Indoor cats left alone for much of the day get bored with toys that lie still. Their owners want a soft, palm-sized mouse that moves by itself and invites chasing, biting and chewing. We need a rolling plush mouse cat toy with a lively tail. It should play in bursts, squeak unless the owner silences it, sleep when ignored and wake at a tap. It must play on whichever way up it lands.

It lives on dry hard floors and short carpet, among hair and static. The cat must not reach the charging socket or the controls. The owner charges the toy often and changes its catnip, both without tools. A repairer must be able to change the battery without breaking rigid parts.

This is a middle-priced toy: cost matters, but it must survive a cat. We are a pet-toy maker with sewing, moulding, woodworking, metalworking, printing and electronics assembly lines, and suppliers of motors, batteries, castings, fasteners and packaging.

| Need | Target or limit |
|---|---|
| Yearly volume | 100,000 |
| Body, without tail and whiskers | at most 125 long, 70 wide, 70 high (mm) |
| Mass | at most 110 g |
| Tail speed when free | at least 4 turns a second |
| Play on one charge | 2.5 h |
| Charging | USB-C, 5 V, within 3 h; room for a plug body of 12.5 x 6.5 mm |
| Pull on the tail along its length, on an eye, on an ear | 50 N each, nothing comes off |
| Catnip | one 1 g sachet, 26 x 17 x 6 mm |
| Static at the socket | 8 kV, IEC 61000-4-2 |

# The design

### What it takes to roll a soft mouse

A round body of 50 mm under plush leaves room inside the 70 mm limits. With 3 mm of short pile on the belly the radius is 28 mm. If the pile crushes by 1 mm, the toy stands on a flat of half width √(28² − 27²) = 7.4 mm. At the mass limit it weighs 0.11 x 9.81 = 1.08 N, so tipping it over the edge of that flat takes 1.08 x 7.4 = 8.0 mN m. The drive has to give this continuously.

The other load cases are the 50 N tugs and the owner opening the toy at every charge.

### Letting the tail do the rolling

Wheels under the belly stop working once the mouse lies on its back, and they wind up hair. A weight swung inside works any way up, but 20 g at 15 mm from the axis gives only 0.02 x 9.81 x 15 = 2.9 mN m, and the tail would need its own drive.

I drive the tail instead. One motor on the roll axis turns a hub at the rear, from which the tail leans out. When the tail meets the floor it is held back and the body rolls the other way. When it slips free it whips round. One drive gives both motions.

A rope alone goes slack and pushes nothing, so its first length runs through a rigid chew stick. The stick leans 65° from the roll axis and ends 52 mm along its line, at a radius of 52 x sin 65° = 47 mm. The axis is 27 mm above the floor, so the stick meets the floor whichever way up the toy lies. Beyond it the 6 mm hemp rope is knotted and unlaid into three loose strands.

### Motor and ratio

An N20 gear motor, 12 x 10 mm, fits on the axis. With a 50:1 train it is rated 300 rpm at 3 V, so about 370 rpm at 3.7 V. It gives 10 mN m running and 28 mN m at the driver's 0.5 A limit, against the 8.0 needed. At 30:1 the running torque would fall to about 6 mN m, which is too little. At 100:1 the tail would turn at 185 rpm, short of 4 turns a second.

### Keeping bites out of the gearbox

The motor's shaft is 3 mm and its bushes are small, so the tail must not hang on it. The acetal hub has its own 8 mm journal in two 8.2 mm lands of the housing. The hub slides on the D shaft, and the motor floats 0.4 mm in its cradle between foam pads. The hub therefore meets the housing before the motor meets its cradle.

The rope's line crosses the axis at z = −46, close behind the bearing. A 50 N tug along the tail puts 50 x sin 65° = 45 N across the journal, 7.3 mm behind the middle of the rear land. The bending there is only 45 x 7.3 = 330 N mm. The pull along the axis goes through a flange into a thrust wall, which three ribs in each half tie to the bulkhead.

The housing's mouth overlaps the hub's skirt by 1.8 mm with 0.4 mm of gap, to keep hair from the shaft. A rubbing seal would take torque that the small motor needs.

### A rump that opens along the axis

A one-piece rump would have to take drive, cell and board through its neck, and the hub, wider than its bearing at both ends, could not be put in. I split it level along the roll axis, so everything drops in from above. Four 2 x 6 screws close it. A welded joint would be cheaper to close but would have to be broken to reach the battery.

A carrier holds the motor above its plate and the cell below, 10.9 mm under the axis, where it balances ears and thicker fur. Housing halves, carrier, deck and head shell are ABS, 1.5 mm thick in the shells. At 100,000 a year they are injection moulded, which asks for 0.6° of draft and walls that draw along one direction, with a slide in each housing half for what lies along the axis.

### A head that turns off but does not pull off

The head covers socket, button, sound switch and light, and holds the sachet. A plain snap would have to resist a cat's pull and yet open by the same pull from the owner. A thread separates the two: a straight pull loads the lugs, and turning opens it.

The neck carries one turn of 45 x 3 mm thread. The head has three short lugs that overlap it by 1.3 mm. Windows ahead of the lugs let the mould form them without an unscrewing core, and let the scent out.

Eight degrees before the head is tight, a rib in it passes a click on a tongue of the neck. The tongue is 1.5 mm thick and bends 0.7 mm over 9.5 mm. Taken as flat, it strains 1.5 x 1.5 x 0.7 / 9.5² = 1.7%.

### Plush, face and tail pieces

Brown plush, 4.3 mm thick, covers head and back. Short white plush covers chin and belly, where long pile would make the stance softer. The covers are cut, stretched over forms, sewn and glued. The rump's cover is glued at its hems only, so it peels back from the screws.

Each ear is let into a 13 mm opening and sewn round. At 50 N the seam carries 50 / (π x 13) = 1.2 N/mm. Eyes are bought safety eyes with washers behind the shell. Ears and whiskers fold as the body rolls over them.

The stick is moulded in unfilled nylon and pressed into the hub. The rope is knotted inside the hub and again outside the stick, so the knots take the pull and not the press fit.

### Power, controls and wires

A protected 300 mAh pouch cell at an estimated mean of 100 mA lasts 3 h. Charging at 180 mA takes 300 / 180 = 1.7 h, plus the slower end of the charge.

One 38 mm board behind the deck carries the electronics, with a spring switch to wake it and a clamp array beside the socket against static. The speaker sits behind a grille in the deck. Three pairs of 28 AWG leads go to cell, motor and speaker through three different plugs, so they cannot be swapped. No wire crosses a moving joint.

### Assembly and service

Button, speaker and board go on the deck. Stick, rope, cap and motor go on the hub. Cell, cell pads and the lower motor pad go on the carrier. All three groups drop into the lower housing, the upper motor pad is added, the motor's and cell's leads are plugged in and the upper housing is screwed on. The dressed head is screwed tight before the rump's cover is glued, so that the white panels line up. One screw in the hub cap gives access to the rope's inner knot.

### Verdict on each target

- **Volume:** provided for; the rigid plastic parts are moulded and the rest suits line work, whose hours at 100,000 a year have to be worked out.
- **Size:** met; about 110 long over nose and hub cap, 60 wide, 60 high over the ears.
- **Mass:** met by estimate, at 93 to 99 g. Weigh samples.
- **Tail speed:** met; 6.2 turns a second at 3.7 V, 5 at 3 V.
- **Play time:** 3 h by sum; the mean current is to be tested.
- **Charging:** met, about 2 h. The plug body clears the neck's rib by 0.6 mm.
- **50 N along the tail:** the bearing takes it, with about 108 N on a rear land of 8 x 2.3 mm, or just under 6 MPa. Rope, knots and housing screws are to be tested.
- **50 N on an eye:** to be tested at the barbs.
- **50 N on an ear:** to be tested at the seam. If the body is held, an upward pull 17.8 mm from the axis on one of the ears turns the head with 50 x 17.8 = 890 mN m, against an estimated 200 to 300 at the click. The head stops turning after about 44°, with the ear above the axis. The thread still holds it there, but the click no longer does. Pulled square to its radius of 25.7 mm, the ear gives 50 x 25.7 = 1,285 mN m.
- **Sachet:** met; it lies loose in the head.
- **Static:** to be tested.
- **Any way up, squeak, sleep, waking, short carpet:** provided for; grip, waking and the torque to roll over the folded ears are to be tested, as the 8.0 mN m is for the belly.
- **Battery change:** met; once the cover is peeled back, four screws are out and drive and controls are lifted, the cell unplugs, and only glue and foam tear.
- **Tool-free opening:** met with the click; the catch has still to show it.
- **Covered controls:** missed; the head covers them while it is shut, but repeated tugs on an ear can unscrew it. In place of the click, the head needs a catch that locks it once it is tight, until the owner presses a release through the plush, one more step at each opening. At the click's radius it has to hold 1,285 / 20.6 = 62 N. The release's place in the shell, its travel under the plush and its link to the catch have to be worked out. That no bite presses it is to be tested.
- **Cost:** not costed; parts, moulds and labour have to be priced before release.

My choices leave these weak spots:

- A 50 N pull straight back at the stick's end levers the hub with 50 x 47 = 2,350 N mm. A front land of only 1.1 mm, 5.9 mm from the rear one, would take 400 N, or 45 MPa, about where ABS yields. A longer bearing would lengthen the toy. Instead the thrust wall is 2.7 mm thick, which makes the front land as long as the rear one, 2.3 mm: with the lands 5.3 mm apart, 2,350 / 5.3 = 443 N gives 443 / (8 x 2.3) = 24 MPa. The gap before the bulkhead is left 1.3 mm wide and narrows to 0.9 mm, so the mould's steel is thin there. The 8 mm acetal journal bends at 2,350 / 50 = 47 MPa, against about 65 at yield, before its sharp root is counted. That corner needs a radius, to be sized before release.
- There is no slip clutch, so a sharp sideways tug drives the gears backward. With the body held, 1 N at the stick's end puts 47 mN m on them, against the motor's 28. This stays open: the hub needs a clutch, unless the gears are shown to bear a cat's tug.
- The flat of the belly ends 13.6 mm behind the seam, and the centre of mass is estimated at 12 mm, so a light push upsets the toy. Whether it plays on from there is to be tested; if not, weight must move toward the head.
- The hub is unsealed, and fine hair may still get in. Running among hair is to be tested; if the journal binds, the overlap must be deeper.
- Chewed spruce may splinter, so the stick is unfilled nylon, which is tough and does not. It needs a mould and weighs about 2 g more than spruce, and its wear has to be tested.
- The head will be stiff when new, and can come off in play if it is not turned past the click, or later the catch. The catch must therefore let the owner feel that it has locked.

The model below still has the click. I will not release it until the catch replaces it.

design.py (build123d, millimetres) builds the pieces and their assembly, and ends with product, the parts list, where each made piece names the folder of its shop programs. Its other words: bodies: what moves as one, the first standing still; joins: how the copies of a body hold; joints: a tree, each at 0 in the pose drawn; after: joints that move first; holds_by: the pair that keeps a setting, or hand, or load; lifted: off the floor for this move; flexible: thin and springy; stops: copies that meet at the end of a range; rocks: how it rocks; cables: drawn only; order: each copy with the way it comes from, and how far; show: about six seconds of the product at work; comes_out: pulls right out; prop: only held or worked on; flexes: a piece that bends as the hinge; in_place: wound, tied or threaded where it sits; limbs: a latch, tab or flap that bends as part of its piece; yearly: how many are made in a year; spec: the ratings, loads, sizes and flows of such a product; lead: screwed in along its way; drives: what moves each axis; tools: tool points with their payload. Part 1 of 2:

FILE: design.py
"""Rolling plush mouse cat toy.

The toy's own frame: z runs along the roll axis toward the nose, y is up, and z = 0 is the seam between rump and head.
A gear motor in the rump swings the tail; where the tail meets the floor, the body rolls the other way.
"""
import math
from collections import namedtuple
from functools import cache

from build123d import *


# An egg: half width, top and bottom at its base, length, height of its tip, taper toward its top, fullness at side, top and bottom
Egg = namedtuple("Egg", "half top bottom length tip taper fullness")
# A plug and its socket: place across the board, poles, pitch, the socket's width, length and height, drill of its pins
Connector = namedtuple("Connector", "x poles pitch size hole")

# ---- Shell and plush
SHELL_R, WALL = 25, 1.5
FUR, BELLY = 4.3, 3  # brown and white plush, with the pile lying
GLUE, SEAM = 0.05, 0.2  # glue line under the plush; each cover's edge from the seam
CHIN_Y, BELLY_Y = -8.5, -11  # where brown is sewn to white, on the head and on the rump
CRUSH = 1
AXIS_HEIGHT = SHELL_R + BELLY - CRUSH
ROLL_CENTRE_Y = 3  # the middle of the outline that it rolls on: crushed belly, flanks and folded ears
HEAD = Egg(half=SHELL_R, top=SHELL_R, bottom=-SHELL_R, length=38, tip=-7, taper=0, fullness=(2.4, 2.15, 2))
RUMP_ARCS = ((90, 15.5), (30, 50))  # radius of each arc of the rump, and the slope at which it ends
RUMP_FORM_END = 70  # slope to which the rump's forms run on past the shell
LOCKS = ((23, 900, 0.1), (31, -700, 0.12), (38, 1100, 0.12), (45, -1000, 0.12), (53, 300, 0.1))
EAR_LOCKS = ((11, 300, 0.1), (16, -400, 0.1))

# ---- Face
EYE_D, EYE_H, EYE_SUNK = 9.5, 4, 1.8
EYE_AT, EYE_LOOK = (9.6, 5.6, 39.2), (0.27, 0.36, 0.89)
EYE_STEM, EYE_BARB, EYE_BARB_L, EYE_HOLE, EYE_SHELL_HOLE, EYE_GRIP = 3.4, 0.4, 1.2, 3.5, 5.8, 5.2
EYE_WASHER_D, EYE_WASHER_H, EYE_WASHER_T, EYE_FINGERS, EYE_SLIT = 12, 3.4, 1, 4, 0.5
EAR_PAD = Egg(half=7.4, top=9.6, bottom=-8.2, length=12, tip=3.5, taper=0.2, fullness=(2.2, 1.3, 1.3))  # the lining is shaped on it
EAR_PAD_BASE = -2
EAR_FUR, EAR_LINING, EAR_LINING_PROUD = 1.2, 1.2, 0.8
EAR_AT, EAR_YAW = (21.4, 20.8, 23.6), 55
EAR_HOLE, EAR_HOLE_AT, EAR_HOLE_LOOK = 13, (17.8, 18.5, 21.4), (0.6, 0.71, 0.37)  # each ear's root is let into the plush and sewn round
EAR_ROOT, EAR_FOLD_AXIS, EAR_FOLD = (18, 12, 28), (1, 0.6, 0.5), 85
NOSE_PAD = Egg(half=5.1, top=3.1, bottom=-3.2, length=6, tip=0, taper=0, fullness=(2.8, 2.8, 2.8))  # the felt is shaped on it
NOSE_CREASE, NOSE_CREASE_W = 0.11, 1.2  # the share that the crease takes off the pad, and its width
NOSE_FELT, NOSE_AT, NOSE_DROOP = 1, (0, -8.3, 37.8), 12
NOSE_NOTCH_D, NOSE_NOTCH_X = 7, 2  # the nose's hem is sewn into a notch of two holes in the chin's seam
WHISKER_D, WHISKER_SWEEP = 0.4, 10
WHISKER_KNOT, WHISKER_ROOT, WHISKER_HOLE = 1.6, (10, -9.6, 35.3), 3  # the knot lies behind the backing, in a hole of the shell
WHISKER_TIPS, WHISKER_FOLD = ((30.5, -6.5), (28.5, -8), (29, -9.2)), 90  # the floor bends them so far as the toy rolls
SCENT_D, SCENT_R, SCENT_HOLES = 2.5, 6.5, 6
SACHET, SACHET_AT, SACHET_TILT = (26, 17, 6), (0, -13.9, 23), 64  # it lies in the chin

# ---- Tail
TAIL_LEAN, TAIL_TURN = 65, 52  # from the roll axis, and about it from upright
TAIL_ROOT_Z, CUP_RIM = -46, 27  # where the rope's line meets the axis, and the rim of the hub's cup along it
CUP_D, CUP_BORE, STICK_PRESS, TENON_L = 14.5, 11.5, 0.08, 10  # the cup grips the stick's tenon and takes its leverage; the shoulder seats on the rim
CUP_WEB, CUP_WINDOW_W = 3.8, 7  # a web is moulded across the cup and drilled out, so that the front wall holds the tenon down to its end
CUP_DEPTH, CUP_POINT = TENON_L + 0.3, CUP_BORE / 2 * 0.6  # drilled deeper than the tenon, which must not bottom; the drill's point
STICK_D, STICK_L, STICK_TIP_D, STICK_TIP_L, STICK_EDGE = 13, 35, 12.6, 7, 0.5
TENON_D, STICK_AT = CUP_BORE + STICK_PRESS, CUP_RIM - TENON_L
ROPE_D, ROPE_HOLE, ROPE_LEAD_IN = 6, 6.5, 1  # the rope runs free through hub and stick
KNOT_AT = (-41.7, 32.9, -71.4)
KNOT_NECK_CORD, KNOT_SQUEEZE = 2.4, 0.2  # the knot's first turn is pulled tight against the stick's end
KNOT_PITCH = 78
KNOT_TURNS = ((-0.2, 1.5, 4.1, 3.4, 2), (-0.7, 0, 3.7, 3.6, -16), (-0.2, -1.5, 2.7, 3.1, 12))  # each turn: x, y, radius, thickness, tilt
# The overhand knot in the hub, drawn tight: its cord, where it begins on the rope's line, and its course from the line's foot
INNER_KNOT_CORD, INNER_KNOT_AT = 5.5, 12
INNER_KNOT = ((1, 2.5, -8.5), (-0.5, -2.5, -11), (-5.5, -5, -8.5), (-7.5, -3.5, -3), (-6, 2, -1), (-1, 3.5, -1), (3.5, 3, -1.5), (6.5, 5, -8.5), (4.5, 7, -11),
              (0, 7.5, -12), (-5, 3.5, -9), (-4, 0.5, -6.5), (-1.5, -2.5, -4))
STRAND_D, STRAND_FRAY, YARNS, YARN_LAY = (3.3, 2.8, 2.8), 1, 4, 20
# The line of each strand, from the knot
STRANDS = (
    [(-1.5, 2.5, -0.5), (-1.5, 6, -1.5), (0.5, 12, -3), (3.5, 15, -3.5), (7.5, 16, -5), (11, 18.5, -5.5), (15.5, 20.5, -5), (19, 22.5, -3.5),
     (22.5, 28, -4.5), (23.5, 31.5, -6.5), (22.5, 35, -8.5), (21, 38.5, -8.5), (20, 41.5, -10.5), (17.5, 44.5, -12), (15, 47, -12), (12.5, 50.5, -11.5),
     (8.5, 52, -13), (4.5, 53.5, -14.5), (1.5, 55.5, -14), (-2, 55.5, -13), (-6.5, 55.5, -14), (-10.5, 57.5, -15), (-17.5, 60.5, -15.5)],
    [(0.5, 2.5, -3), (1, 7, -5), (4, 9.5, -5), (8, 12, -5), (10.5, 15, -3.5), (14, 18, -2.5), (17.5, 18.5, -2), (21.5, 20, -4),
     (23, 23.5, -5.5), (25, 27, -7.5), (27.5, 30, -8), (29.5, 33.5, -8), (28, 37.5, -10), (25.5, 40.5, -12), (24.5, 44.5, -12), (21.5, 47.5, -12),
     (18.5, 50.5, -13.5), (16.5, 54, -15.5), (12.5, 57, -15), (9, 60.5, -15), (5.5, 63.5, -17), (0.5, 66.5, -18), (-1.8, 69.5, -18.5), (-3.5, 72.5, -19)],
    [(1.5, 2.5, 1), (2.5, 8, -1.5), (5, 10.5, -2.5), (9, 12, -1.5), (13, 14.5, -1), (16, 16, -4), (18.5, 18.5, -6.5), (21.5, 21.5, -8),
     (26, 23.5, -7.5), (29, 28.5, -6), (32, 31.5, -6.5), (33.5, 35.5, -8.5), (31.5, 40, -10.5), (31, 44.5, -11), (29.5, 48.5, -11), (27, 52.5, -13),
     (26, 56.5, -15), (23, 60.5, -15), (20.5, 65, -15.5), (17, 67.5, -17), (13, 69.5, -18.5), (8.5, 71.5, -19)],
)

# ---- Housing
DRAFT = 0.6
NECK_R, NECK_BORE_R, NECK_END, SHOULDER = 21, 19.5, 14.1, 1.9
SEAT_H, SEAT_W = 0.25, 6  # four seats on the shoulder: the thread draws the head's rim tight on them
MOUTH_R, TAIL_END_Z = 10.4, -42  # the mouth overlaps the hub's skirt and keeps hair from the shaft
COLLAR_D, COLLAR_OUTER_D, COLLAR_Z = 8.2, 11.2, (-40, -32)  # the hub's bearing, from end to end: one land in the bulkhead, one in the wall ahead of it
BULKHEAD_Z, THRUST_WALL_T, TIE_T, TIE_PITCH = (-38, -36), 2.7, 1.2, 5.5  # the thrust wall's land is as long as the rear one; three ribs in each half tie the wall to the bulkhead
LAP_T, LAP_H, LAP_PLAY, LAP_SLOPES = 1, 1.2, 0.1, (2.5, 9, 15.5)
RING_R, RING_T = 18.2, 1.2  # ribs in the neck that hold deck and board
THREAD_PITCH, THREAD_R, THREAD_ROOT_W, THREAD_CREST_W, THREAD_START_Z = 3, 22.5, 1.7, 1, 2.6  # one turn, right-handed
LUG_R, LUG_TIP_W, LUG_ARC, LUG_ANGLES, FLANK_PLAY = 21.2, 1, 26, (30, 150, 270), 0.03  # the head's three lengths of thread
THREAD_POINT, LUG_POINT, POINT_W, POINT_H = 30, 12, 0.3, 0.4  # ridge and lugs start in points: their arcs, and the shares of width and height left at the tip
WINDOW_W, WINDOW_END = 11.2, 24.5  # the openings ahead of the lugs
LEAF_W, LEAF_SLOT, LEAF_ROOT_Z, LEAF_ROOM = 10, 1.2, 4.9, 1.4  # the detent's leaf, a tongue in the top of the neck that springs inward, and the room that the deck leaves it
CLICK_R, CLICK_H, CLICK_T, CLICK_CREST = 20.6, 1.6, 1.7, 0.5  # the click on its tip: radius of the crest, height over the neck's end, thickness, width of the crest
CLICK_DEPTH, CLICK_LEAD, CLICK_RAMP = 0.7, 20, 40  # the head shuts over the lead; the ramp holds it with 0.2 to 0.3 N m, besides the thread's grip
CLICK_RIB_W, CLICK_RIB_GAP, CLICK_RIB_PAST = 1.4, 0.3, 8  # the head's rib: width, gap over the neck's end, degrees past the crest
SCREW_D, SCREW_L, SCREW_HEAD_D, SCREW_HEAD_H, PILOT_D, CLEAR_D = 2, 6, 3.8, 1.66, 1.6, 2.3
SCREWS = [(side * 14.6, z) for z in (-8, -21) for side in (1, -1)]  # x, z
BOSS_D, BOSS_CORE_D, PILOT_DEPTH, WELL_D, WELL_BORE, WELL_FLOOR, RIB_T = 4.4, 2.2, 5.6, 6.6, 4.2, 1.6, 1
MOTOR_RIB_Z, MOTOR_RIB_W, CELL_RIB_Z, CELL_RIB_W = (-8, -15), 9, (-11, -24), 15

# ---- Drive: N20 gear motor with a 3 mm D shaft
MOTOR_W, MOTOR_H, MOTOR_GEARS, MOTOR_CAN, MOTOR_FACE_Z = 12, 10, 9, 15, -28
SHAFT_D, SHAFT_FLAT, SHAFT_L, SHAFT_FLAT_L, MOTOR_BOSS_D, MOTOR_BOSS_H, MOTOR_TAGS = 3, 2.5, 10, 8, 4, 0.7, 8
CARRIER_T, CRADLE_TOP, POCKET_BOTTOM, CARRIER_EAR_D, CARRIER_HOLE = 1.2, 2.5, -11.4, 7, 4.8
# The motor floats between two foam pads and its shaft slides in the hub, so that a tug or bite ends in the housing, not in the gearbox
MOTOR_FLOAT, MOTOR_PAD_W, MOTOR_PAD_L, MOTOR_PAD_SQUEEZED, SHAFT_PLAY, SHAFT_GRIP, SHAFT_END_PLAY = 0.4, 8, 12, 0.7, 0.1, 4, 1
MOTOR_PAD_Z = MOTOR_FACE_Z + MOTOR_GEARS + MOTOR_CAN / 2
SEAT_Y = -MOTOR_H / 2 - MOTOR_PAD_SQUEEZED  # the carrier's top face, and the top of the screw bosses
JOURNAL_D, FLANGE_D, FLANGE_T, END_PLAY = 8, 11.5, 1.5, 0.2
SKIRT_D, HUB_D, HUB_WALL, HUB_FLOOR, HUB_GAP, HUB_END_Z = 20, 26, 1.3, 2.5, 0.7, -61.5  # HUB_FLOOR leads the tail's leverage into the journal; HUB_GAP: from the housing's mouth to the drum
CAP_T, CAP_CROWN, CAP_SPIGOT, CAP_PLAY, CAP_SCREW_Y = 1.3, 4, 1.8, 0.15, -8.2
CELL_T, CELL_W, CELL_L, CELL_BOARD_L, CELL_Z = 6, 20, 31.5, 4.5, -15.6  # 602030 pouch
PAD_T, PAD_W, PAD_L, PAD_CORNER, PAD_Z = 1, 16, 22, 2, -17.8
CELL_Y, CELL_END_Z, CELL_PLAY = SEAT_Y - CARRIER_T - PAD_T - CELL_T / 2, CELL_Z + CELL_L / 2, 0.5

# ---- Controls, on the deck under the head
BOARD_D, BOARD_T, BOARD_Z, BOARD_HOLE, BOARD_PEG_HOLE = 38, 1, 5, 2.2, 1.7
BOARD_SCREWS, BOARD_PEG, PEG_D, BOARD_NOTCH = ((14.6, -3), (-14.6, -3)), (8.2, 13.6), 1.6, (5, -10.8)
DECK_D, DECK_T, DECK_Z, DECK_PLAY, DECK_KEY_W, POST_D, SLIP = 38.5, 1.6, 11.2, 0.1, 2.4, 4, 0.2  # SLIP: the gap on each side of a part that drops in
USB_AT, USB_W, USB_T, USB_H, USB_MOUTH = (0, 13.2), 8.94, 3.16, 6.8, (8.34, 2.56)  # USB Type-C receptacle
USB_PINS, USB_LEGS = [(x, y) for y in (0.9, -0.9) for x in (-2, 0, 2)], ((-4.3, 0), (4.3, 0))
BUTTON_AT, TACT_W, TACT_BODY_H, TACT_H, TACT_BUTTON_D, TACT_TRAVEL = (-11.6, 6.2), 6, 3.5, 4.3, 3.5, 0.25
TACT_SPAN, TACT_LEGS, BUTTON_D, BUTTON_FLANGE_D, BUTTON_PROUD, BUTTON_PLAY = 9, 4.5, 5, 7, 1.4, 0.4
SLIDE_AT, SLIDE_BODY, SLIDE_LEVER, SLIDE_TRAVEL, SLIDE_PINS = (12, 6), (8.5, 3.7, 3.5), (2, 1.5, 5), 2, (-2.5, 0, 2.5)
LIGHT_AT, LIGHT_HOLE = (-8.6, 13.4), 2.2
SPEAKER_AT, SPEAKER_D, SPEAKER_H, SPEAKER_RIM, SPEAKER_FLOOR_D, SPEAKER_CUP_D = (0, -6.3), 20, 4, 1.6, 14.6, 10
GRILLE_RISE, GRILLE_HOLE, GRILLE_PITCH, SPEAKER_RING_H = 1, 2.3, 3.4, 1.6
SENSOR_AT, SENSOR_D, SENSOR_L, SENSOR_LEGS = (0.5, -4.8), 4.6, 11.5, ((-7.4, 1), (-7.4, -1))
# No two plugs are alike, so that the leads can't change places; the speaker's middle pole is empty
CELL_PLUG, MOTOR_PLUG, SPEAKER_PLUG = Connector(7.6, 2, 2, (5.9, 7.6, 4.8), 0.8), Connector(0, 2, 1.25, (4.25, 5.5, 3.4), 0.5), Connector(-7, 3, 1.25, (5.5, 5.5, 3.4), 0.5)
SOCKET_Y, SOCKET_BACK, PLUG_OUT = -0.6, 1.2, 1.6
PLUG_GRIP, PIN_OUT, WIRE_D, WIRE_BEND = 0.02, 0.8, 0.9, 2.8
HOLE_FINE, HOLE_PIN, HOLE_LEG = 0.5, 0.9, 1.1

LOW = (Align.CENTER, Align.CENTER, Align.MIN)
HIGH = (Align.CENTER, Align.CENTER, Align.MAX)
FAR = 100


def sin(degrees):
    return math.sin(math.radians(degrees))


def cos(degrees):
    return math.cos(math.radians(degrees))


def tan(degrees):
    return math.tan(math.radians(degrees))


def slab(x=(-FAR, FAR), y=(-FAR, FAR), z=(-FAR, FAR)):
    """A block between limits."""
    return Solid.make_box(x[1] - x[0], y[1] - y[0], z[1] - z[0], Plane((x[0], y[0], z[0])))


def level(y):
    """The level plane at height y; a sketch on it lies at (x, z), and a positive extrusion goes down."""
    return Plane.XZ.offset(-y)


# ---------------------------------------------------------------- Outer forms

def egg(sizes, base=0):
    """The surface of an egg: t runs from its base (0) to its tip (1), the angle round it."""
    half, top, bottom, length, tip, taper, fullness = sizes

    def point(t, angle):
        u = sin(90 * t)
        side, above, below = ((1 - u**n) ** (1 / n) for n in fullness)
        y0, y1 = tip + (bottom - tip) * below, tip + (top - tip) * above
        return Vector(half * side * cos(angle) * (1 - taper * sin(angle)), (y0 + y1) / 2 + (y1 - y0) / 2 * sin(angle), base + length * u)

    return point


head, ear = egg(HEAD), egg(EAR_PAD, EAR_PAD_BASE)


def nose(t, angle):
    """Two lobes, one above the other, with a crease between them."""
    p = egg(NOSE_PAD)(t, angle)
    left = 1 - NOSE_CREASE * math.exp(-(p.Y / NOSE_CREASE_W) ** 2)
    return Vector(p.X * left, p.Y, p.Z * left)


def rump_at(slope, out=0):
    """Radius and z of the rump where it has that slope, out from the shell's outer face."""
    (first, turn), (second, _) = RUMP_ARCS
    if slope <= turn:
        return SHELL_R - first + (first + out) * cos(slope), -(first + out) * sin(slope)
    return SHELL_R - first + (first - second) * cos(turn) + (second + out) * cos(slope), -(first - second) * sin(turn) - (second + out) * sin(slope)


def rump(t, angle):
    """The surface of the rump, from the seam (0) to past the tail's end (1)."""
    turn = RUMP_ARCS[0][1]
    r, z = rump_at(2 * t * turn if t < 0.5 else turn + (2 * t - 1) * (RUMP_FORM_END - turn))
    return Vector(r * cos(angle), -r * sin(angle), z)


MOUTH_OUTER_R, FUR_END_Z = rump_at(RUMP_ARCS[1][1])  # the mouth stays bare, so that no pile reaches the hub


@cache
def form(point, out=0, locks=(), rows=16):
    """The solid that stands out from a surface, lofted through rings. The waves of the locks beat against each other, so that the pile lies in staggered tufts."""
    half, rings = 2 * max([count for count, _, _ in locks], default=10), []
    for i in range(rows + 1):
        t, ring = 0.97 * i / rows, []
        for j in range(2 * half):
            angle = 180 * j / half - 90
            p = point(t, angle)
            across, along = point(t, angle + 0.01) - p, point(t + 1e-4, angle) - p
            tuft = sum(high * sin(count * (angle + 40) + drift * t) for count, drift, high in locks) * (1 - (i / rows) ** 4) ** 2
            ring.append(p + across.cross(along).normalized() * (out + tuft))
        if i in (0, rows):
            ring = [Vector(p.X, p.Y, ring[0].Z if i else point(0, 0).Z) for p in ring]
        rings.append(Wire([Edge.make_spline(side, parameters=list(range(half + 1))) for side in (ring[:half + 1], ring[half:] + ring[:1])]))
    return Solid.make_loft(rings)


@cache
def rump_form(out=0):
    """The smooth rump, out from the shell's outer face."""
    turn, end = RUMP_ARCS[0][1], rump_at(RUMP_FORM_END, out)
    with BuildPart() as body:
        with BuildSketch(Plane.XZ):
            with BuildLine():
                ThreePointArc(rump_at(0, out), rump_at(turn / 2, out), rump_at(turn, out))
                ThreePointArc(rump_at(turn, out), rump_at(RUMP_FORM_END / 2, out), end)
                Polyline(end, (0, end[1]), (0, 0), rump_at(0, out))
            make_face()
        revolve(axis=Axis.Z)
    return body.part


def turned(*points):
    """A solid of revolution about z, from the corners (radius, z) of its section."""
    return Solid.revolve(Face(Wire.make_polygon([(r, 0, z) for r, z in points])), 360, Axis.Z)


def pilot(depth=PILOT_DEPTH):
    """The cored hole for a tapping screw, along +z, with its lead-in and draft."""
    draft = depth / 2 * sin(DRAFT)
    return turned((0, 0), (SCREW_D / 2, 0), (PILOT_D / 2 + draft, 0.3), (PILOT_D / 2 - draft, depth), (0, depth))


# ---------------------------------------------------------------- Plush and face

def eye_plane(side):
    """On the fur's face, z looking out."""
    return Plane((side * EYE_AT[0], *EYE_AT[1:]), z_dir=(side * EYE_LOOK[0], *EYE_LOOK[1:]))


NOSE = Location(NOSE_AT, (NOSE_DROOP, 0, 0))
# The holes in the head's fur: a plane on its face, and the diameter
FUR_HOLES = [hole for side in (1, -1) for hole in (
    (eye_plane(side), EYE_HOLE),
    (Plane((side * EAR_HOLE_AT[0], *EAR_HOLE_AT[1:]), z_dir=(side * EAR_HOLE_LOOK[0], *EAR_HOLE_LOOK[1:])), EAR_HOLE),
    (Plane(NOSE * Pos(side * NOSE_NOTCH_X, 0, FUR)), NOSE_NOTCH_D))]


def make_head_fur():
    with BuildPart() as fur:
        add(form(head, FUR, LOCKS, 28))
        add(slab(y=(CHIN_Y, FAR), z=(SEAM, FAR)), mode=Mode.INTERSECT)
        add(form(head, GLUE), mode=Mode.SUBTRACT)
        for plane, d in FUR_HOLES:
            with Locations(plane):
                Cylinder(d / 2, 4 * FUR, mode=Mode.SUBTRACT)
    return fur.part


def make_chin():
    with BuildPart() as chin:
        add(form(head, BELLY))
        add(slab(y=(-AXIS_HEIGHT, CHIN_Y), z=(SEAM, FAR)), mode=Mode.INTERSECT)
        add(form(head, GLUE), mode=Mode.SUBTRACT)
    return chin.part


def make_rump_fur():
    with BuildPart() as fur:
        add(form(rump, FUR, LOCKS, 28))
        add(slab(y=(BELLY_Y, FAR), z=(FUR_END_Z, -SEAM)), mode=Mode.INTERSECT)
        add(rump_form(GLUE), mode=Mode.SUBTRACT)
    return fur.part


def make_belly():
    with BuildPart() as belly:
        add(rump_form(BELLY))
        add(slab(y=(-AXIS_HEIGHT, BELLY_Y), z=(FUR_END_Z, -SEAM)), mode=Mode.INTERSECT)
        add(rump_form(GLUE), mode=Mode.SUBTRACT)
    return belly.part


def make_ear():
    """A hood whose rim lies on z = 0; its floor bulges through the head's plush, down to the backing."""
    with BuildPart() as hood:
        add(form(ear, EAR_LINING + EAR_FUR, EAR_LOCKS))
        add(slab(z=(0, FAR)), mode=Mode.INTERSECT)
        add(form(ear, EAR_LINING), mode=Mode.SUBTRACT)
    return hood.part


def make_ear_lining():
    with BuildPart() as lining:
        add(form(ear, EAR_LINING))
        add(slab(z=(-EAR_LINING_PROUD, FAR)), mode=Mode.INTERSECT)
        add(form(ear), mode=Mode.SUBTRACT)
    return lining.part


def make_nose():
    with BuildPart() as button:
        add(form(nose, NOSE_FELT))
        add(form(nose), mode=Mode.SUBTRACT)
    return button.part


def make_eye():
    """A safety eye: a polished dome on a barbed stem."""
    stem, behind = EYE_STEM / 2, -EYE_GRIP - EYE_WASHER_H
    barbs = [p for k in range(2) for p in ((stem + EYE_BARB, behind - EYE_BARB_L * k), (stem + EYE_BARB, behind - EYE_BARB_L * k - 0.3), (stem, behind - EYE_BARB_L * (k + 1)))]
    with BuildPart() as eye:
        with BuildSketch(Plane.XZ):
            with BuildLine():
                TangentArc((0, EYE_H), (EYE_D / 2, 0), tangent=(1, 0))
                Polyline((EYE_D / 2, 0), (stem, 0), (stem, behind), *barbs, (0, behind - 2 * EYE_BARB_L), (0, EYE_H))
            make_face()
        revolve(axis=Axis.Z)
    return eye.part


def make_eye_washer():
    """A rim and a slit cone, whose fingers spread over the barbs and close on the stem under a pull."""
    rim, bore, high, thick = EYE_WASHER_D / 2, EYE_STEM / 2, EYE_WASHER_H, EYE_WASHER_T
    root = rim - 1.3
    with BuildPart() as washer:
        add(turned((root, 0), (rim - 0.5, 0), (rim, -0.5), (rim, -thick), (root, -thick), (bore + 0.4, -high), (bore, -high), (bore, 0.7 - high)))
        with PolarLocations(root / 2, EYE_FINGERS):
            Box(root - 0.4, EYE_SLIT, 3 * high, mode=Mode.SUBTRACT)
    return washer.part


def make_whiskers():
    """Three lengths of line, knotted together at the root."""
    with BuildPart() as tuft:
        Sphere(WHISKER_KNOT / 2, rotation=(45, 0, 180))
        for k, (x, y) in enumerate(WHISKER_TIPS):
            z = 1.1 * WHISKER_D * (k - 1)
            line = Edge.make_three_point_arc((0.2, 0, z), (x / 2, y / 2 + 0.6, z), (x, y, z))
            add(Solid.sweep(Face(Wire.make_circle(WHISKER_D / 2, Plane(line @ 0, z_dir=line % 0))), line))
    return tuft.part


def make_sachet():
    """A pillow with a heat-sealed border."""
    long, wide, thick = SACHET
    with BuildPart() as sachet:
        Box(long - 3, wide - 3, thick)
        fillet(sachet.edges(), thick / 2 - 0.2)
        with BuildSketch():
            RectangleRounded(long, wide, 2)
        extrude(amount=0.2, both=True)
    return sachet.part


# ---------------------------------------------------------------- Head shell and its thread

FLANK = (THREAD_ROOT_W - THREAD_CREST_W) / 2 / (THREAD_R - NECK_R)  # slope of the thread's flanks
LUG_BEHIND = THREAD_ROOT_W / 2 - FLANK * (LUG_R - NECK_R) + LUG_TIP_W / 2 + FLANK_PLAY  # from the ridge's middle to the lug's
LUG_ROOT_R = SHELL_R - WALL + 0.25
LUG_ROOT_W = LUG_TIP_W + 2 * FLANK * (LUG_ROOT_R - LUG_R)
LUG = [(r, z - LUG_BEHIND) for r, z in ((LUG_R, -LUG_TIP_W / 2), (LUG_ROOT_R, -LUG_ROOT_W / 2), (LUG_ROOT_R, LUG_ROOT_W / 2), (LUG_R, LUG_TIP_W / 2))]


def on_helix(angle):
    return Location((0, 0, THREAD_START_Z + THREAD_PITCH * angle / 360), (0, 0, angle))


def thread(section, start, arc):
    """A length of thread: its section (radius, z from the ridge's middle) swept along the helix."""
    path = Edge.make_helix(THREAD_PITCH, THREAD_PITCH * arc / 360, NECK_R)
    return on_helix(start) * Solid.sweep(Face(Wire.make_polygon([(r, 0, z) for r, z in section])), path, is_frenet=True)


def thread_point(section, root, start, arc):
    """The lead-in of a thread: over the arc its section narrows evenly from both flanks and sinks toward the radius of its root."""
    middle, steps, sections = sum(z for _, z in section) / len(section), 4, []
    for k in range(steps + 1):
        wide, high = (1 - (1 - left) * (k / steps) ** power for left, power in ((POINT_W, 1), (POINT_H, 2)))
        sections.append(on_helix(start + arc * k / steps) * Wire.make_polygon([(root + (r - root) * high, 0, middle + (z - middle) * wide) for r, z in section]))
    return Solid.make_loft(sections)


def lug_z(angle):
    return THREAD_START_Z + THREAD_PITCH * angle / 360 - LUG_BEHIND


def window(angle, floor):
    """The opening ahead of a lug: the mould's steel reaches the lug through it, and the catnip's scent leaves by it."""
    with BuildPart() as opening:
        with BuildSketch(Plane.XY.offset(floor)):
            with PolarLocations(LUG_R, 1, angle):
                Rectangle(WINDOW_W, WINDOW_W)
        extrude(amount=WINDOW_END - floor, taper=-DRAFT)
    return opening.part


def make_head_shell():
    with BuildPart() as rib:  # the detent's catch
        with BuildSketch(Plane.XY.offset(NECK_END + CLICK_RIB_GAP)):
            with PolarLocations(CLICK_R - CLICK_DEPTH, 1, 90 - CLICK_RIB_PAST):
                RectangleRounded(5, CLICK_RIB_W, 0.3, align=(Align.MIN, Align.CENTER))
        extrude(amount=8, taper=-DRAFT)
        add(form(head, -WALL / 2), mode=Mode.INTERSECT)
    with BuildPart() as shell:
        add(form(head))
        add(form(head, -WALL), mode=Mode.SUBTRACT)
        add(rib.part)
        for angle in LUG_ANGLES:
            add(window(angle, lug_z(angle) + LUG_ROOT_W / 2 - 0.2), mode=Mode.SUBTRACT)
            add(thread(LUG, angle - LUG_ARC / 2 + LUG_POINT, LUG_ARC - LUG_POINT))
            add(thread_point(LUG, LUG_ROOT_R, angle - LUG_ARC / 2 + LUG_POINT, -LUG_POINT))
        with Locations((0, HEAD.tip, HEAD.length / 2)):
            with PolarLocations(SCENT_R, SCENT_HOLES):
                Cylinder(SCENT_D / 2, HEAD.length, align=LOW, mode=Mode.SUBTRACT)
        with Locations(*[(side * WHISKER_ROOT[0], *WHISKER_ROOT[1:]) for side in (1, -1)]):
            Cylinder(WHISKER_HOLE / 2, 4 * FUR, mode=Mode.SUBTRACT)
        with Locations(*[eye_plane(side).from_local_coords((0, 0, -FUR - WALL / 2)) for side in (1, -1)]):  # drawn along the axis, so wider than the leaning stems
            Cylinder(EYE_SHELL_HOLE / 2, 4 * FUR, mode=Mode.SUBTRACT)
    return shell.part


# ---------------------------------------------------------------- Housing

@cache
def housing_shell():
    """Both halves as one solid of revolution: neck, shoulder, rump, thrust wall, bulkhead and mouth."""
    (back, thrust), (behind, front) = COLLAR_Z, BULKHEAD_Z
    bore, boss, wall, draft = COLLAR_D / 2, COLLAR_OUTER_D / 2, COLLAR_Z[1] - THRUST_WALL_T, SHELL_R * sin(DRAFT)
    with BuildPart() as thrust_wall:
        with BuildSketch(Plane.YZ):
            Polygon((0, wall), (SHELL_R, wall - draft), (SHELL_R, thrust + draft), (0, thrust), align=None)
            mirror(about=Plane.YZ)
        extrude(amount=SHELL_R, both=True)
        add(rump_form(-WALL / 2), mode=Mode.INTERSECT)
        add(turned((0, thrust + 0.2), (bore + 0.4, thrust + 0.2), (bore, thrust - 0.2), (bore, wall + 0.2), (bore + 0.4, wall - 0.2), (0, wall - 0.2)), mode=Mode.SUBTRACT)
    with BuildPart() as ties:  # behind the hub's flange, which a tug on the tail pulls against the thrust wall
        with BuildSketch(level(0)):
            with Locations((0, (front + wall) / 2)), GridLocations(TIE_PITCH, 0, 3, 1):
                Rectangle(TIE_T, wall - front + 1)
        extrude(amount=-SHELL_R, taper=-DRAFT)
        add(rump_form(-WALL / 2), mode=Mode.INTERSECT)
        Cylinder(bore + 0.6, FAR, align=HIGH, mode=Mode.SUBTRACT)
        mirror(about=Plane.XZ)
    with BuildPart() as shell:
        add(rump_form())
        add(turned((0, -30), (MOUTH_OUTER_R, -30), (MOUTH_OUTER_R, TAIL_END_Z), (0, TAIL_END_Z)))
        add(slab(z=(TAIL_END_Z, FAR)), mode=Mode.INTERSECT)
        with BuildSketch(Plane.YZ):  # draft on the shoulder, from the parting line
            with Locations((0, -SEAT_H)):
                Polygon((0, 0), (FAR, -FAR * sin(DRAFT)), (0, FAR), (-FAR, -FAR * sin(DRAFT)), align=None)
        extrude(amount=FAR, both=True, mode=Mode.SUBTRACT)
        add(turned((0, -1), (NECK_R, -1), (NECK_R, NECK_END - 0.8), (NECK_R - 0.5, NECK_END), (0, NECK_END)))
        seat = turned((0, -1), (SHELL_R - 0.2, -1), (SHELL_R - 0.2, (0.2 - WALL) * sin(DRAFT)), (0, (SHELL_R - WALL) * sin(DRAFT)))
        add(seat & (slab(x=(-SEAT_W / 2, SEAT_W / 2)) + slab(y=(-SEAT_W / 2, SEAT_W / 2))))
        add(rump_form(-WALL) & turned((0, front), (bore, front), (SHELL_R, front + 0.6), (SHELL_R, -SHOULDER - 0.2), (0, -SHOULDER + 1)), mode=Mode.SUBTRACT)
        add(turned((0, NECK_END), (NECK_BORE_R, NECK_END), (NECK_BORE_R, -2 * SHOULDER), (0, -2 * SHOULDER)), mode=Mode.SUBTRACT)
        add(turned((0, front + 1), (bore + 0.6, front + 1), (bore + 0.6, front), (bore + 0.2, front - 0.4), (bore + 0.2, behind + 0.8), (bore, behind + 0.5), (bore, back + 0.2), (bore + 0.3, back),
                   (boss, back + 0.05), (boss, behind + 0.1), (MOUTH_R, behind - 0.1), (MOUTH_R, TAIL_END_Z + 0.3), (MOUTH_R + 0.3, TAIL_END_Z), (0, TAIL_END_Z)), mode=Mode.SUBTRACT)
        add(thrust_wall.part)
        add(ties.part)
    return shell.part


def neck_ring(z):
    """A rib round the neck's bore, from z forward; its edges lead in."""
    return turned((NECK_BORE_R + 0.2, z), (RING_R + 0.3, z + 0.04), (RING_R, z + 0.25), (RING_R, z + RING_T - 0.25), (RING_R + 0.3, z + RING_T - 0.04), (NECK_BORE_R + 0.2, z + RING_T))


def lap(play=0):
    """The top faces of the two lips, which follow the wall's inner face."""
    with BuildSketch(level(LAP_H + play)) as lips:
        for side in (1, -1):
            SlotArc(Edge.make_three_point_arc(*[(side * r, z) for r, z in (rump_at(slope, -WALL) for slope in LAP_SLOPES)]), LAP_T + 2 * play)
    return lips.sketch


DECK_RINGS_Z = (DECK_Z - DECK_PLAY - RING_T, DECK_Z + DECK_T + DECK_PLAY)
BOARD_RING_Z = BOARD_Z - SLIP - RING_T
RIDGE = ((NECK_R - 0.3, -THREAD_ROOT_W / 2 - 0.3 * FLANK), (THREAD_R, -THREAD_CREST_W / 2), (THREAD_R, THREAD_CREST_W / 2), (NECK_R - 0.3, THREAD_ROOT_W / 2 + 0.3 * FLANK))


def make_lower_housing():
    with BuildPart() as fittings:
        with BuildSketch(level(SEAT_Y)):  # screw bosses, which also locate the carrier
            with Locations(*SCREWS):
                Circle(BOSS_D / 2)
        extrude(amount=SHELL_R, taper=-DRAFT)
        chamfer(fittings.edges().group_by(Axis.Y)[-1], 0.3)
        extrude(lap(), amount=SHELL_R / 3, dir=(0, -1, 0), taper=-DRAFT)  # lips of the lap joint
        with BuildSketch(level(SEAT_Y - CARRIER_T)):  # ribs from the bosses to the wall; the carrier lies on them
            with Locations(*[(x + math.copysign(6, x), z) for x, z in SCREWS]):
                Rectangle(10, RIB_T)
        extrude(amount=SHELL_R / 2 + 2, taper=-DRAFT)
        with BuildSketch(level(CELL_Y - CELL_T / 2 - PAD_T)):  # ribs under the cell's pad
            with Locations(*[(0, z) for z in CELL_RIB_Z]):
                Rectangle(CELL_RIB_W, RIB_T)
        extrude(amount=SHELL_R / 2, taper=-DRAFT)
        add(rump_form(-WALL / 2), mode=Mode.INTERSECT)
    with BuildPart() as half:
        add(housing_shell())
        add([neck_ring(z) for z in (BOARD_RING_Z, *DECK_RINGS_Z)])
        add(slab(y=(-FAR, 0)), mode=Mode.INTERSECT)
        add(fittings.part)
        add(thread(RIDGE, 180, 180))
        add(slab((-DECK_KEY_W / 2, DECK_KEY_W / 2), (-NECK_BORE_R - 0.3, -RING_R - 0.2), (DECK_Z - 0.5, DECK_Z + DECK_T + 0.5)))  # key that clocks the deck
        with Locations(*[Location((x, SEAT_Y, z), (90, 0, 0)) for x, z in SCREWS]):
            add(pilot(), mode=Mode.SUBTRACT)
        with BuildSketch(level(SEAT_Y - PILOT_DEPTH - 1.2)):  # bosses cored from outside
            with Locations(*SCREWS):
                Circle(BOSS_CORE_D / 2)
        extrude(amount=SHELL_R / 2, taper=-1, mode=Mode.SUBTRACT)
    return half.part


def make_upper_housing():
    with BuildPart() as fittings:
        with BuildSketch(level(SEAT_Y)):  # screw wells; their floors trap the carrier
            with Locations(*SCREWS):
                Circle(WELL_D / 2)
        extrude(amount=-SHELL_R - 5, taper=-DRAFT)
        with BuildSketch(level(LAP_H + 1)):  # ribs from the wells to the wall
            with Locations(*[(x + math.copysign(7, x), z) for x, z in SCREWS]):
                Rectangle(8, RIB_T)
        extrude(amount=-SHELL_R / 2 - 2, taper=-DRAFT)
        with BuildSketch(level(MOTOR_H / 2 + MOTOR_PAD_SQUEEZED)):  # ribs that bear on the motor's upper pad
            with Locations(*[(0, z) for z in MOTOR_RIB_Z]):
                Rectangle(MOTOR_RIB_W, RIB_T)
        extrude(amount=-SHELL_R + 4, taper=-DRAFT)
        add(rump_form(-WALL / 2), mode=Mode.INTERSECT)
    with BuildPart() as half:
        add(housing_shell())
        add(neck_ring(BOARD_RING_Z))
        add([neck_ring(z) - slab(x=(-LEAF_W / 2 - LEAF_SLOT, LEAF_W / 2 + LEAF_SLOT), y=(0, FAR)) for z in DECK_RINGS_Z])
        add(slab(y=(0, FAR)), mode=Mode.INTERSECT)
        extrude(lap(LAP_PLAY), amount=2 * LAP_H, dir=(0, -1, 0), mode=Mode.SUBTRACT)  # rebates of the lap joint
        add(fittings.part)
        add(thread(RIDGE, 0, 180))
        add(thread_point(RIDGE, RIDGE[0][0], 360, THREAD_POINT))
        with BuildSketch(level(SEAT_Y + WELL_FLOOR)):
            with Locations(*SCREWS):
                Circle(WELL_BORE / 2)
        extrude(amount=-SHELL_R - 5, taper=-DRAFT, mode=Mode.SUBTRACT)
        with BuildSketch(level(SEAT_Y)):
            with Locations(*SCREWS):
                Circle(CLEAR_D / 2)
        extrude(amount=-WELL_FLOOR, mode=Mode.SUBTRACT)
        # The detent: two slots free a tongue in the neck, with a click that the head's rib passes just before the rim seats
        with BuildSketch(level(0)):
            with Locations(*[(side * (LEAF_W + LEAF_SLOT) / 2, NECK_END) for side in (1, -1)]):
                SlotOverall(2 * (NECK_END - LEAF_ROOT_Z), LEAF_SLOT, rotation=90)
        extrude(amount=-SHELL_R, mode=Mode.SUBTRACT)
        with BuildSketch(Plane.XY.offset(NECK_END + CLICK_H)):
            with Locations((0, CLICK_R)):
                lead, ramp = (CLICK_CREST / 2 + CLICK_T / tan(slope) for slope in (CLICK_LEAD, CLICK_RAMP))
                Polygon((-lead, -CLICK_T), (ramp, -CLICK_T), (CLICK_CREST / 2, 0), (-CLICK_CREST / 2, 0), align=None)
        extrude(amount=DECK_RINGS_Z[1] + SLIP - NECK_END - CLICK_H)
    return half.part


def make_carrier():
    """The motor lies in the cradle above the plate, the cell in the pocket below it."""
    under, back = SEAT_Y - CARRIER_T, MOTOR_FACE_Z - MOTOR_FLOAT - CARRIER_T
    long, wide = MOTOR_GEARS + MOTOR_CAN + 2 * MOTOR_FLOAT, MOTOR_W + 2 * MOTOR_FLOAT
    middle, pocket, slot = MOTOR_FACE_Z - MOTOR_FLOAT + long / 2, CELL_W / 2 + CELL_PLAY, MOTOR_BOSS_D / 2 + MOTOR_FLOAT
    side, corner, front = pocket + CARRIER_T, CELL_RIB_W / 2, CELL_END_Z + CELL_PLAY + CARRIER_T
    rear_screw, front_screw = SCREWS[-1][1], SCREWS[0][1]
    with BuildPart() as carrier:
        with BuildSketch(level(SEAT_Y)):
            Polygon((-9, back), (9, back), (side, back + 2), (side, front), (-side, front), (-side, back + 2), align=None)
            with Locations((0, back + long + 2 * CARRIER_T)):  # room for the vibration sensor
                Rectangle(2 * corner, FAR, align=(Align.CENTER, Align.MIN), mode=Mode.SUBTRACT)
            with Locations(*[(0, z) for z in (rear_screw, front_screw)]):
                SlotCenterToCenter(2 * SCREWS[0][0], CARRIER_EAR_D)
            with Locations(*SCREWS):
                Circle(CARRIER_HOLE / 2, mode=Mode.SUBTRACT)
        extrude(amount=CARRIER_T)
        with BuildSketch(level(SEAT_Y)):
            with Locations((0, middle)):
                Rectangle(wide + 2 * CARRIER_T, long + 2 * CARRIER_T - 0.1)
        extrude(amount=SEAT_Y - CRADLE_TOP, taper=DRAFT)
        with BuildSketch(level(SEAT_Y)):
            with Locations((0, middle)):
                Rectangle(wide, long)
        extrude(amount=SEAT_Y - CRADLE_TOP, taper=-DRAFT, mode=Mode.SUBTRACT)
        with BuildSketch(level(CRADLE_TOP - 0.4)):  # lead-in
            with Locations((0, middle)):
                Rectangle(wide + 0.1, long + 0.1)
        extrude(amount=-0.5, taper=-40, mode=Mode.SUBTRACT)
        with BuildSketch(Plane.XY.offset(back - 1)):  # slot for the boss round the shaft
            Circle(slot)
            Polygon((-slot, 0), (slot, 0), (slot + 0.5, 4), (-slot - 0.5, 4), align=None)
        extrude(amount=4, mode=Mode.SUBTRACT)
        with BuildSketch(Plane.XY.offset(middle)):  # gap for the motor's rear bearing and tags
            with Locations((0, SEAT_Y + 2.3)):
                Trapezoid(MOTOR_TAGS + 2, 6, 93, align=(Align.CENTER, Align.MIN))
        extrude(amount=long, mode=Mode.SUBTRACT)
        with BuildSketch(level(under)):  # the cell's pocket: two walls that turn in round its front corners; the housing's thrust wall closes it behind
            Polygon((pocket, back + 3), (side, back + 3), (side, front), (corner, front), (corner, front - CARRIER_T), (pocket, front - CARRIER_T), align=None)
            mirror(about=Plane.YZ)
        extrude(amount=under - POCKET_BOTTOM, taper=DRAFT)
    return carrier.part


def make_cell_pad():
    with BuildPart() as pad:
        with BuildSketch():
            RectangleRounded(PAD_W, PAD_L, PAD_CORNER)
        extrude(amount=PAD_T)
    return pad.part


def make_motor_pad():
    with BuildPart() as pad:
        with BuildSketch():
            RectangleRounded(MOTOR_PAD_W, MOTOR_PAD_L, PAD_CORNER)
        extrude(amount=PAD_T)
    return pad.part


# ---------------------------------------------------------------- Tail

ROPE_LINE = Location((0, 0, TAIL_ROOT_Z), (TAIL_LEAN - 180, 0, 0))  # in the hub's frame, z along the rope
HUB_FRONT_Z, SKIRT_Z, DRUM_Z = COLLAR_Z[1] + END_PLAY + FLANGE_T, COLLAR_Z[0] - END_PLAY, TAIL_END_Z - HUB_GAP
SHAFT_END_Z = MOTOR_FACE_Z - SHAFT_L
CAP_SEAT_Z = HUB_END_Z + CAP_SPIGOT - 0.8  # the cap's well meets the hub's screw boss here


def hub_chamber(grow=0):
    """The room of the inner knot, which widens toward the cap."""
    narrow, floor = SKIRT_D / 2 - HUB_WALL + grow, SKIRT_Z - HUB_FLOOR + grow
    bore, step = HUB_D / 2 - HUB_WALL + grow, DRUM_Z - HUB_WALL + grow
    return turned((0, floor), (narrow - 0.1, floor), (narrow, step), (bore - 0.8, step), (bore - 0.2, step - 0.6), (bore, HUB_END_Z + 0.4), (bore + 0.3, HUB_END_Z), (0, HUB_END_Z))

def cup_cores():
    """Two cores hollow the cup along the hub's axis, with the web between them: one through a window under the tenon, one past the lip of the rear wall."""
    lip, depth = CUP_RIM * sin(TAIL_LEAN) - CUP_BORE / 2 * cos(TAIL_LEAN), CUP_RIM * cos(TAIL_LEAN)
    bore, cores = ROPE_LINE * Solid.make_cylinder(CUP_BORE / 2, CUP_RIM), []
    for wide, (low, high), start, way in ((CUP_WINDOW_W, (HUB_D / 2, lip - CUP_WEB), TAIL_ROOT_Z - depth - CUP_BORE / 2, 1), (CUP_BORE, (lip, lip + CUP_BORE), TAIL_ROOT_Z, -1)):
        with BuildPart() as core:
            with BuildSketch(Plane.XY.offset(start)):
                with Locations((0, (low + high) / 2)):
                    Rectangle(wide, high - low)
            extrude(amount=way * FAR / 2, taper=-DRAFT)
            add(bore + ROPE_LINE * slab(y=sorted((0, -way * FAR))), mode=Mode.INTERSECT)
        cores.append(core.part)
    return cores


def make_hub(drilled=True):
    flange, journal, skirt, rim = FLANGE_D / 2, JOURNAL_D / 2, SKIRT_D / 2, HUB_D / 2
    relief, bore = SHAFT_D / 2 + MOTOR_FLOAT, CUP_BORE / 2
    with BuildPart() as boss:  # of the cap's screw, tied to the wall
        with BuildSketch(Plane.XY.offset(CAP_SEAT_Z)):
            with Locations((0, CAP_SCREW_Y)):
                Circle(BOSS_D / 2 - 0.1)
                Rectangle(RIB_T, rim + CAP_SCREW_Y, align=(Align.CENTER, Align.MAX))
        extrude(amount=SKIRT_Z - CAP_SEAT_Z, taper=-DRAFT)
        add(hub_chamber(HUB_WALL / 2), mode=Mode.INTERSECT)
    with BuildPart() as hub:
        add(turned((0, HUB_FRONT_Z), (flange - 0.3, HUB_FRONT_Z), (flange, HUB_FRONT_Z - 0.3), (flange, HUB_FRONT_Z - FLANGE_T + 0.1), (journal, HUB_FRONT_Z - FLANGE_T),
                   (journal, SKIRT_Z), (skirt - 0.4, SKIRT_Z - 0.25), (skirt, SKIRT_Z - 0.65), (skirt, DRUM_Z), (rim - 0.9, DRUM_Z - 0.1), (rim, DRUM_Z - 1), (rim, HUB_END_Z), (0, HUB_END_Z)))
        with Locations(ROPE_LINE * Pos(0, 0, CUP_RIM)):
            Cylinder(CUP_D / 2, CUP_RIM - rim / 2, align=HIGH)
            if drilled:
                add(turned((0, 0), (bore, 0), (bore, -CUP_DEPTH), (0, -CUP_DEPTH - CUP_POINT)), mode=Mode.SUBTRACT)
                Cylinder(ROPE_HOLE / 2, CUP_RIM - rim / 2, align=HIGH, mode=Mode.SUBTRACT)
        add(cup_cores(), mode=Mode.SUBTRACT)
        add(hub_chamber(), mode=Mode.SUBTRACT)
        add(boss.part)
        with Locations((0, CAP_SCREW_Y, CAP_SEAT_Z)):
            add(pilot(PILOT_DEPTH + 3), mode=Mode.SUBTRACT)
        with BuildSketch(Plane.XY.offset(HUB_FRONT_Z)):  # D bore, a sliding fit on the N20's shaft, whose flat carries the torque
            Circle((SHAFT_D + SHAFT_PLAY) / 2)
            with Locations((0, SHAFT_FLAT - SHAFT_D / 2 + SHAFT_PLAY / 2)):
                Rectangle(SHAFT_D, SHAFT_D, align=(Align.CENTER, Align.MIN), mode=Mode.SUBTRACT)
        extrude(amount=SHAFT_END_Z - SHAFT_END_PLAY - HUB_FRONT_Z, mode=Mode.SUBTRACT)
        grip = SHAFT_END_Z + SHAFT_GRIP  # relieved ahead of here: the flat drives midway between the lands, and the hub may tilt on it
        add(turned((0, HUB_FRONT_Z), (relief + 0.4, HUB_FRONT_Z), (relief + 0.05, HUB_FRONT_Z - 0.4), (relief, grip + 1), (relief - 1, grip), (0, grip)), mode=Mode.SUBTRACT)
    return hub.part


def make_hub_cap():
    """A shallow dome; z = 0 lies on the hub's rim, the spigot points to +z."""
    rim, spigot, seat = HUB_D / 2, HUB_D / 2 - HUB_WALL - CAP_PLAY, CAP_SEAT_Z - HUB_END_Z
    with BuildPart() as well:
        with Locations((0, CAP_SCREW_Y, seat)):
            Cylinder(WELL_D / 2 - 0.3, CAP_CROWN, align=HIGH)
        add(turned((0, seat), (rim, seat), (rim, -0.3), (rim / 2, 1.3 - CAP_CROWN), (0, CAP_T / 2 - CAP_CROWN)), mode=Mode.INTERSECT)
    with BuildPart() as cap:
        with BuildSketch(Plane.XZ):
            with BuildLine():
                TangentArc((0, -CAP_CROWN), (rim - 0.1, -0.8), tangent=(1, 0))
                Polyline((rim - 0.1, -0.8), (rim, 0), (spigot, 0), (spigot, CAP_SPIGOT - 0.4), (spigot - 0.3, CAP_SPIGOT), (spigot - 1, CAP_SPIGOT), (spigot - 1.1, -0.5))
                TangentArc((0, CAP_T - CAP_CROWN), (spigot - 1.1, -0.5), tangent=(1, 0))
                Line((0, CAP_T - CAP_CROWN), (0, -CAP_CROWN))
            make_face()
        revolve(axis=Axis.Z)
        add(slab((-RIB_T, RIB_T), (-rim, CAP_SCREW_Y), (seat, CAP_SPIGOT)), mode=Mode.SUBTRACT)  # notch that clocks it on the hub's rib
        add(well.part)
        with Locations((0, CAP_SCREW_Y, seat)):
            Cylinder(CLEAR_D / 2, FAR, mode=Mode.SUBTRACT)
        with Locations((0, CAP_SCREW_Y, seat - CAP_T)):
            Cylinder(WELL_BORE / 2, CAP_CROWN, align=HIGH, mode=Mode.SUBTRACT)
    return cap.part


def make_stick():
    """Its mould parts along its length; the pin for the rope's hole draws out at the tenon."""
    body, tenon, tip, hole, step = STICK_D / 2, TENON_D / 2, STICK_TIP_D / 2, ROPE_HOLE / 2, STICK_L - STICK_TIP_L
    draft = (STICK_L - ROPE_LEAD_IN) * sin(DRAFT)
    with BuildPart() as stick:
        add(turned((hole + ROPE_LEAD_IN, 0), (tenon - STICK_EDGE, 0), (tenon, STICK_EDGE), (tenon, TENON_L), (body, TENON_L), (body, step), (tip, step + 1),
                   (tip, STICK_L - STICK_EDGE), (tip - STICK_EDGE, STICK_L), (hole, STICK_L), (hole + draft, ROPE_LEAD_IN)))
    return stick.part


def make_rope():
    """The laid part of the rope: the knot in the hub, the run through the stick, and the outer knot that keeps the stick in its cup."""
    turn = Rot(0, 0, TAIL_TURN)
    start, course = Plane(ROPE_LINE).offset(INNER_KNOT_AT + 1), [Vector(p) + (0, 0, TAIL_ROOT_Z) for p in INNER_KNOT]
    knot = Edge.make_spline([start.origin, *course], [-start.z_dir, (course[-1] - course[-2]).normalized()], scale=False)
    with BuildPart() as rope:
        add(turn * Solid.sweep(Face(Wire.make_circle(INNER_KNOT_CORD / 2, start)), knot))
        with Locations(turn * ROPE_LINE * Pos(0, 0, INNER_KNOT_AT)):
            Cylinder(ROPE_D / 2, STICK_AT + STICK_L + 4 - INNER_KNOT_AT, align=LOW)
        with Locations(turn * ROPE_LINE * Pos(0, 0, STICK_AT + STICK_L + KNOT_NECK_CORD / 2 - KNOT_SQUEEZE)):
            Torus(ROPE_HOLE / 2 + 0.2, KNOT_NECK_CORD / 2)
        for x, y, radius, cord, tilt in KNOT_TURNS:
            with Locations(Location(Vector(KNOT_AT) + (x, y, 0), (KNOT_PITCH, tilt, 0))):
                Torus(radius, cord / 2)
    return rope.part


def make_strand(k):
    """One of the rope's three strands beyond the knot: its yarns twist round its line, and it frays at the end."""
    line = Edge.make_spline([Vector(p) for p in STRANDS[k]])
    steps, across, sections = round(line.length / 1.3), Vector(1, 0, 0), []
    for i in range(steps + 1):
        run, way = line.length * i / steps, line % (i / steps)
        across = (across - way * across.dot(way)).normalized()
        plane = Plane(line @ (i / steps), across, way)
        r = (STRAND_D[k] + STRAND_FRAY * (i / steps) ** 24) / 2
        rim = [plane.from_local_coords(Vector(r * (1.05 if j % 2 else 0.8), 0, 0).rotate(Axis.Z, 180 * j / YARNS - 360 * run / YARN_LAY)) for j in range(2 * YARNS + 1)]
        sections.append(Wire([Edge.make_three_point_arc(*rim[j:j + 3]) for j in range(0, 2 * YARNS, 2)]))
    with BuildPart() as strand:
        add(Solid.make_loft(sections))
    return strand.part


# ---------------------------------------------------------------- Deck, button and board

GRILLE = [(GRILLE_PITCH * (i + j / 2), GRILLE_PITCH * j * sin(60)) for i in range(-2, 3) for j in range(-2, 3) if abs(i + j) <= 2]
BOARD_FRONT_Z = BOARD_Z + BOARD_T
POST_L = DECK_Z - BOARD_FRONT_Z


def make_deck():
    """z = 0 is its back; the posts carry the board, the ring takes the speaker."""
    cone, ring = SPEAKER_D / 2 - SPEAKER_RIM, SPEAKER_D / 2 + SLIP
    with BuildPart() as deck:
        Cylinder(DECK_D / 2, DECK_T, align=LOW)
        chamfer(deck.edges().filter_by(GeomType.CIRCLE), 0.3)
        add(slab((-DECK_KEY_W / 2 - SLIP, DECK_KEY_W / 2 + SLIP), (-FAR, -RING_R)), mode=Mode.SUBTRACT)
        add(slab(y=(NECK_BORE_R - LEAF_ROOM, FAR)), mode=Mode.SUBTRACT)
        with Locations(SPEAKER_AT):
            with Locations((0, 0, DECK_T)):
                Cone(cone + 2, cone + 1, GRILLE_RISE, align=LOW)
            Cone(cone, cone - 0.2, GRILLE_RISE, align=LOW, mode=Mode.SUBTRACT)
            add(turned((ring, 0), (ring + 1.1, 0), (ring + 1.05, -SPEAKER_RING_H), (ring + 0.3, -SPEAKER_RING_H), (ring, 0.4 - SPEAKER_RING_H)))
            with Locations(*GRILLE):
                Hole(GRILLE_HOLE / 2)
        with BuildSketch():
            with Locations(*BOARD_SCREWS):
                Circle(POST_D / 2 + 0.1)
            with Locations(BOARD_PEG):
                Circle(PEG_D / 2 + 0.7)
        extrude(amount=-POST_L, taper=1)
        with Locations((*BOARD_PEG, -POST_L)):
            Cone(PEG_D / 2 - 0.2, PEG_D / 2, BOARD_T, align=HIGH)
        with Locations(*[(x, y, -POST_L) for x, y in BOARD_SCREWS]):
            add(pilot(), mode=Mode.SUBTRACT)
        with BuildSketch():
            with Locations(USB_AT):  # round the USB Type-C receptacle, whose mouth is flush with the deck
                SlotOverall(USB_W + 0.5, USB_T + 0.5)
            with Locations(BUTTON_AT):
                Circle(BUTTON_D / 2 + 0.25)
            with Locations(SLIDE_AT):
                RectangleRounded(SLIDE_LEVER[1] + 1, SLIDE_LEVER[0] + SLIDE_TRAVEL + 1, 0.5)
            with Locations(LIGHT_AT):
                Circle(LIGHT_HOLE / 2)
        extrude(amount=DECK_T, mode=Mode.SUBTRACT)
        with Locations(BUTTON_AT):  # play for the button's flange, so that the switch is never held down
            Cylinder(BUTTON_FLANGE_D / 2 + 0.3, BUTTON_PLAY, align=LOW, mode=Mode.SUBTRACT)
    return deck.part


def make_button_cap():
    """z = 0 is the flange's face, under the deck; the back lies on the switch."""
    with BuildPart() as cap:
        Cylinder(BUTTON_D / 2, DECK_T + BUTTON_PROUD, align=LOW)
        fillet(cap.edges().group_by(Axis.Z)[-1], 1)
        Cylinder(BUTTON_FLANGE_D / 2, POST_L - TACT_H, align=HIGH)
    return cap.part


def poles(connector):
    """The x of each of its poles, from its middle."""
    return [connector.pitch * ((connector.poles - 1) / 2 - k) for k in range(connector.poles)]


# The through holes of the board: place, drill
BOARD_HOLES = [
    *[(at, BOARD_HOLE) for at in BOARD_SCREWS], (BOARD_PEG, BOARD_PEG_HOLE),
    *[((USB_AT[0] + x, USB_AT[1] + y), HOLE_FINE) for x, y in USB_PINS], *[((USB_AT[0] + x, USB_AT[1] + y), HOLE_LEG) for x, y in USB_LEGS],
    *[((SLIDE_AT[0], SLIDE_AT[1] + y), HOLE_PIN) for y in SLIDE_PINS], *[((SENSOR_AT[0] + x, SENSOR_AT[1] + y), HOLE_PIN) for x, y in SENSOR_LEGS],
    *[((connector.x + x, SOCKET_Y), connector.hole) for connector in (CELL_PLUG, MOTOR_PLUG, SPEAKER_PLUG) for x in poles(connector)],
]


def make_board():
    wide, top = BOARD_NOTCH  # for the speaker's wires
    with BuildPart() as board:
        with BuildSketch():
            Circle(BOARD_D / 2)
            with Locations((0, top - BOARD_D / 2)):
                SlotOverall(BOARD_D, wide, rotation=90, mode=Mode.SUBTRACT)
            for at, d in BOARD_HOLES:
                with Locations(at):
                    Circle(d / 2, mode=Mode.SUBTRACT)
        extrude(amount=BOARD_T)
    return board.part


# ---------------------------------------------------------------- Bought parts

def make_screw():
    """Pan-head tapping screw with a cross recess."""
    r, top = SCREW_HEAD_D / 2, SCREW_HEAD_H
    with BuildPart() as screw:
        add(turned((0, -SCREW_L), (0.2, -SCREW_L), (SCREW_D / 2, 1.6 - SCREW_L), (SCREW_D / 2, 0), (r, 0), (r, top - 0.7), (r - 0.6, top), (0, top)))
        with Locations((0, 0, top)):
            Box(2, 0.45, 0.8, align=HIGH, mode=Mode.SUBTRACT)
            Box(0.45, 2, 0.8, align=HIGH, mode=Mode.SUBTRACT)
    return screw.part
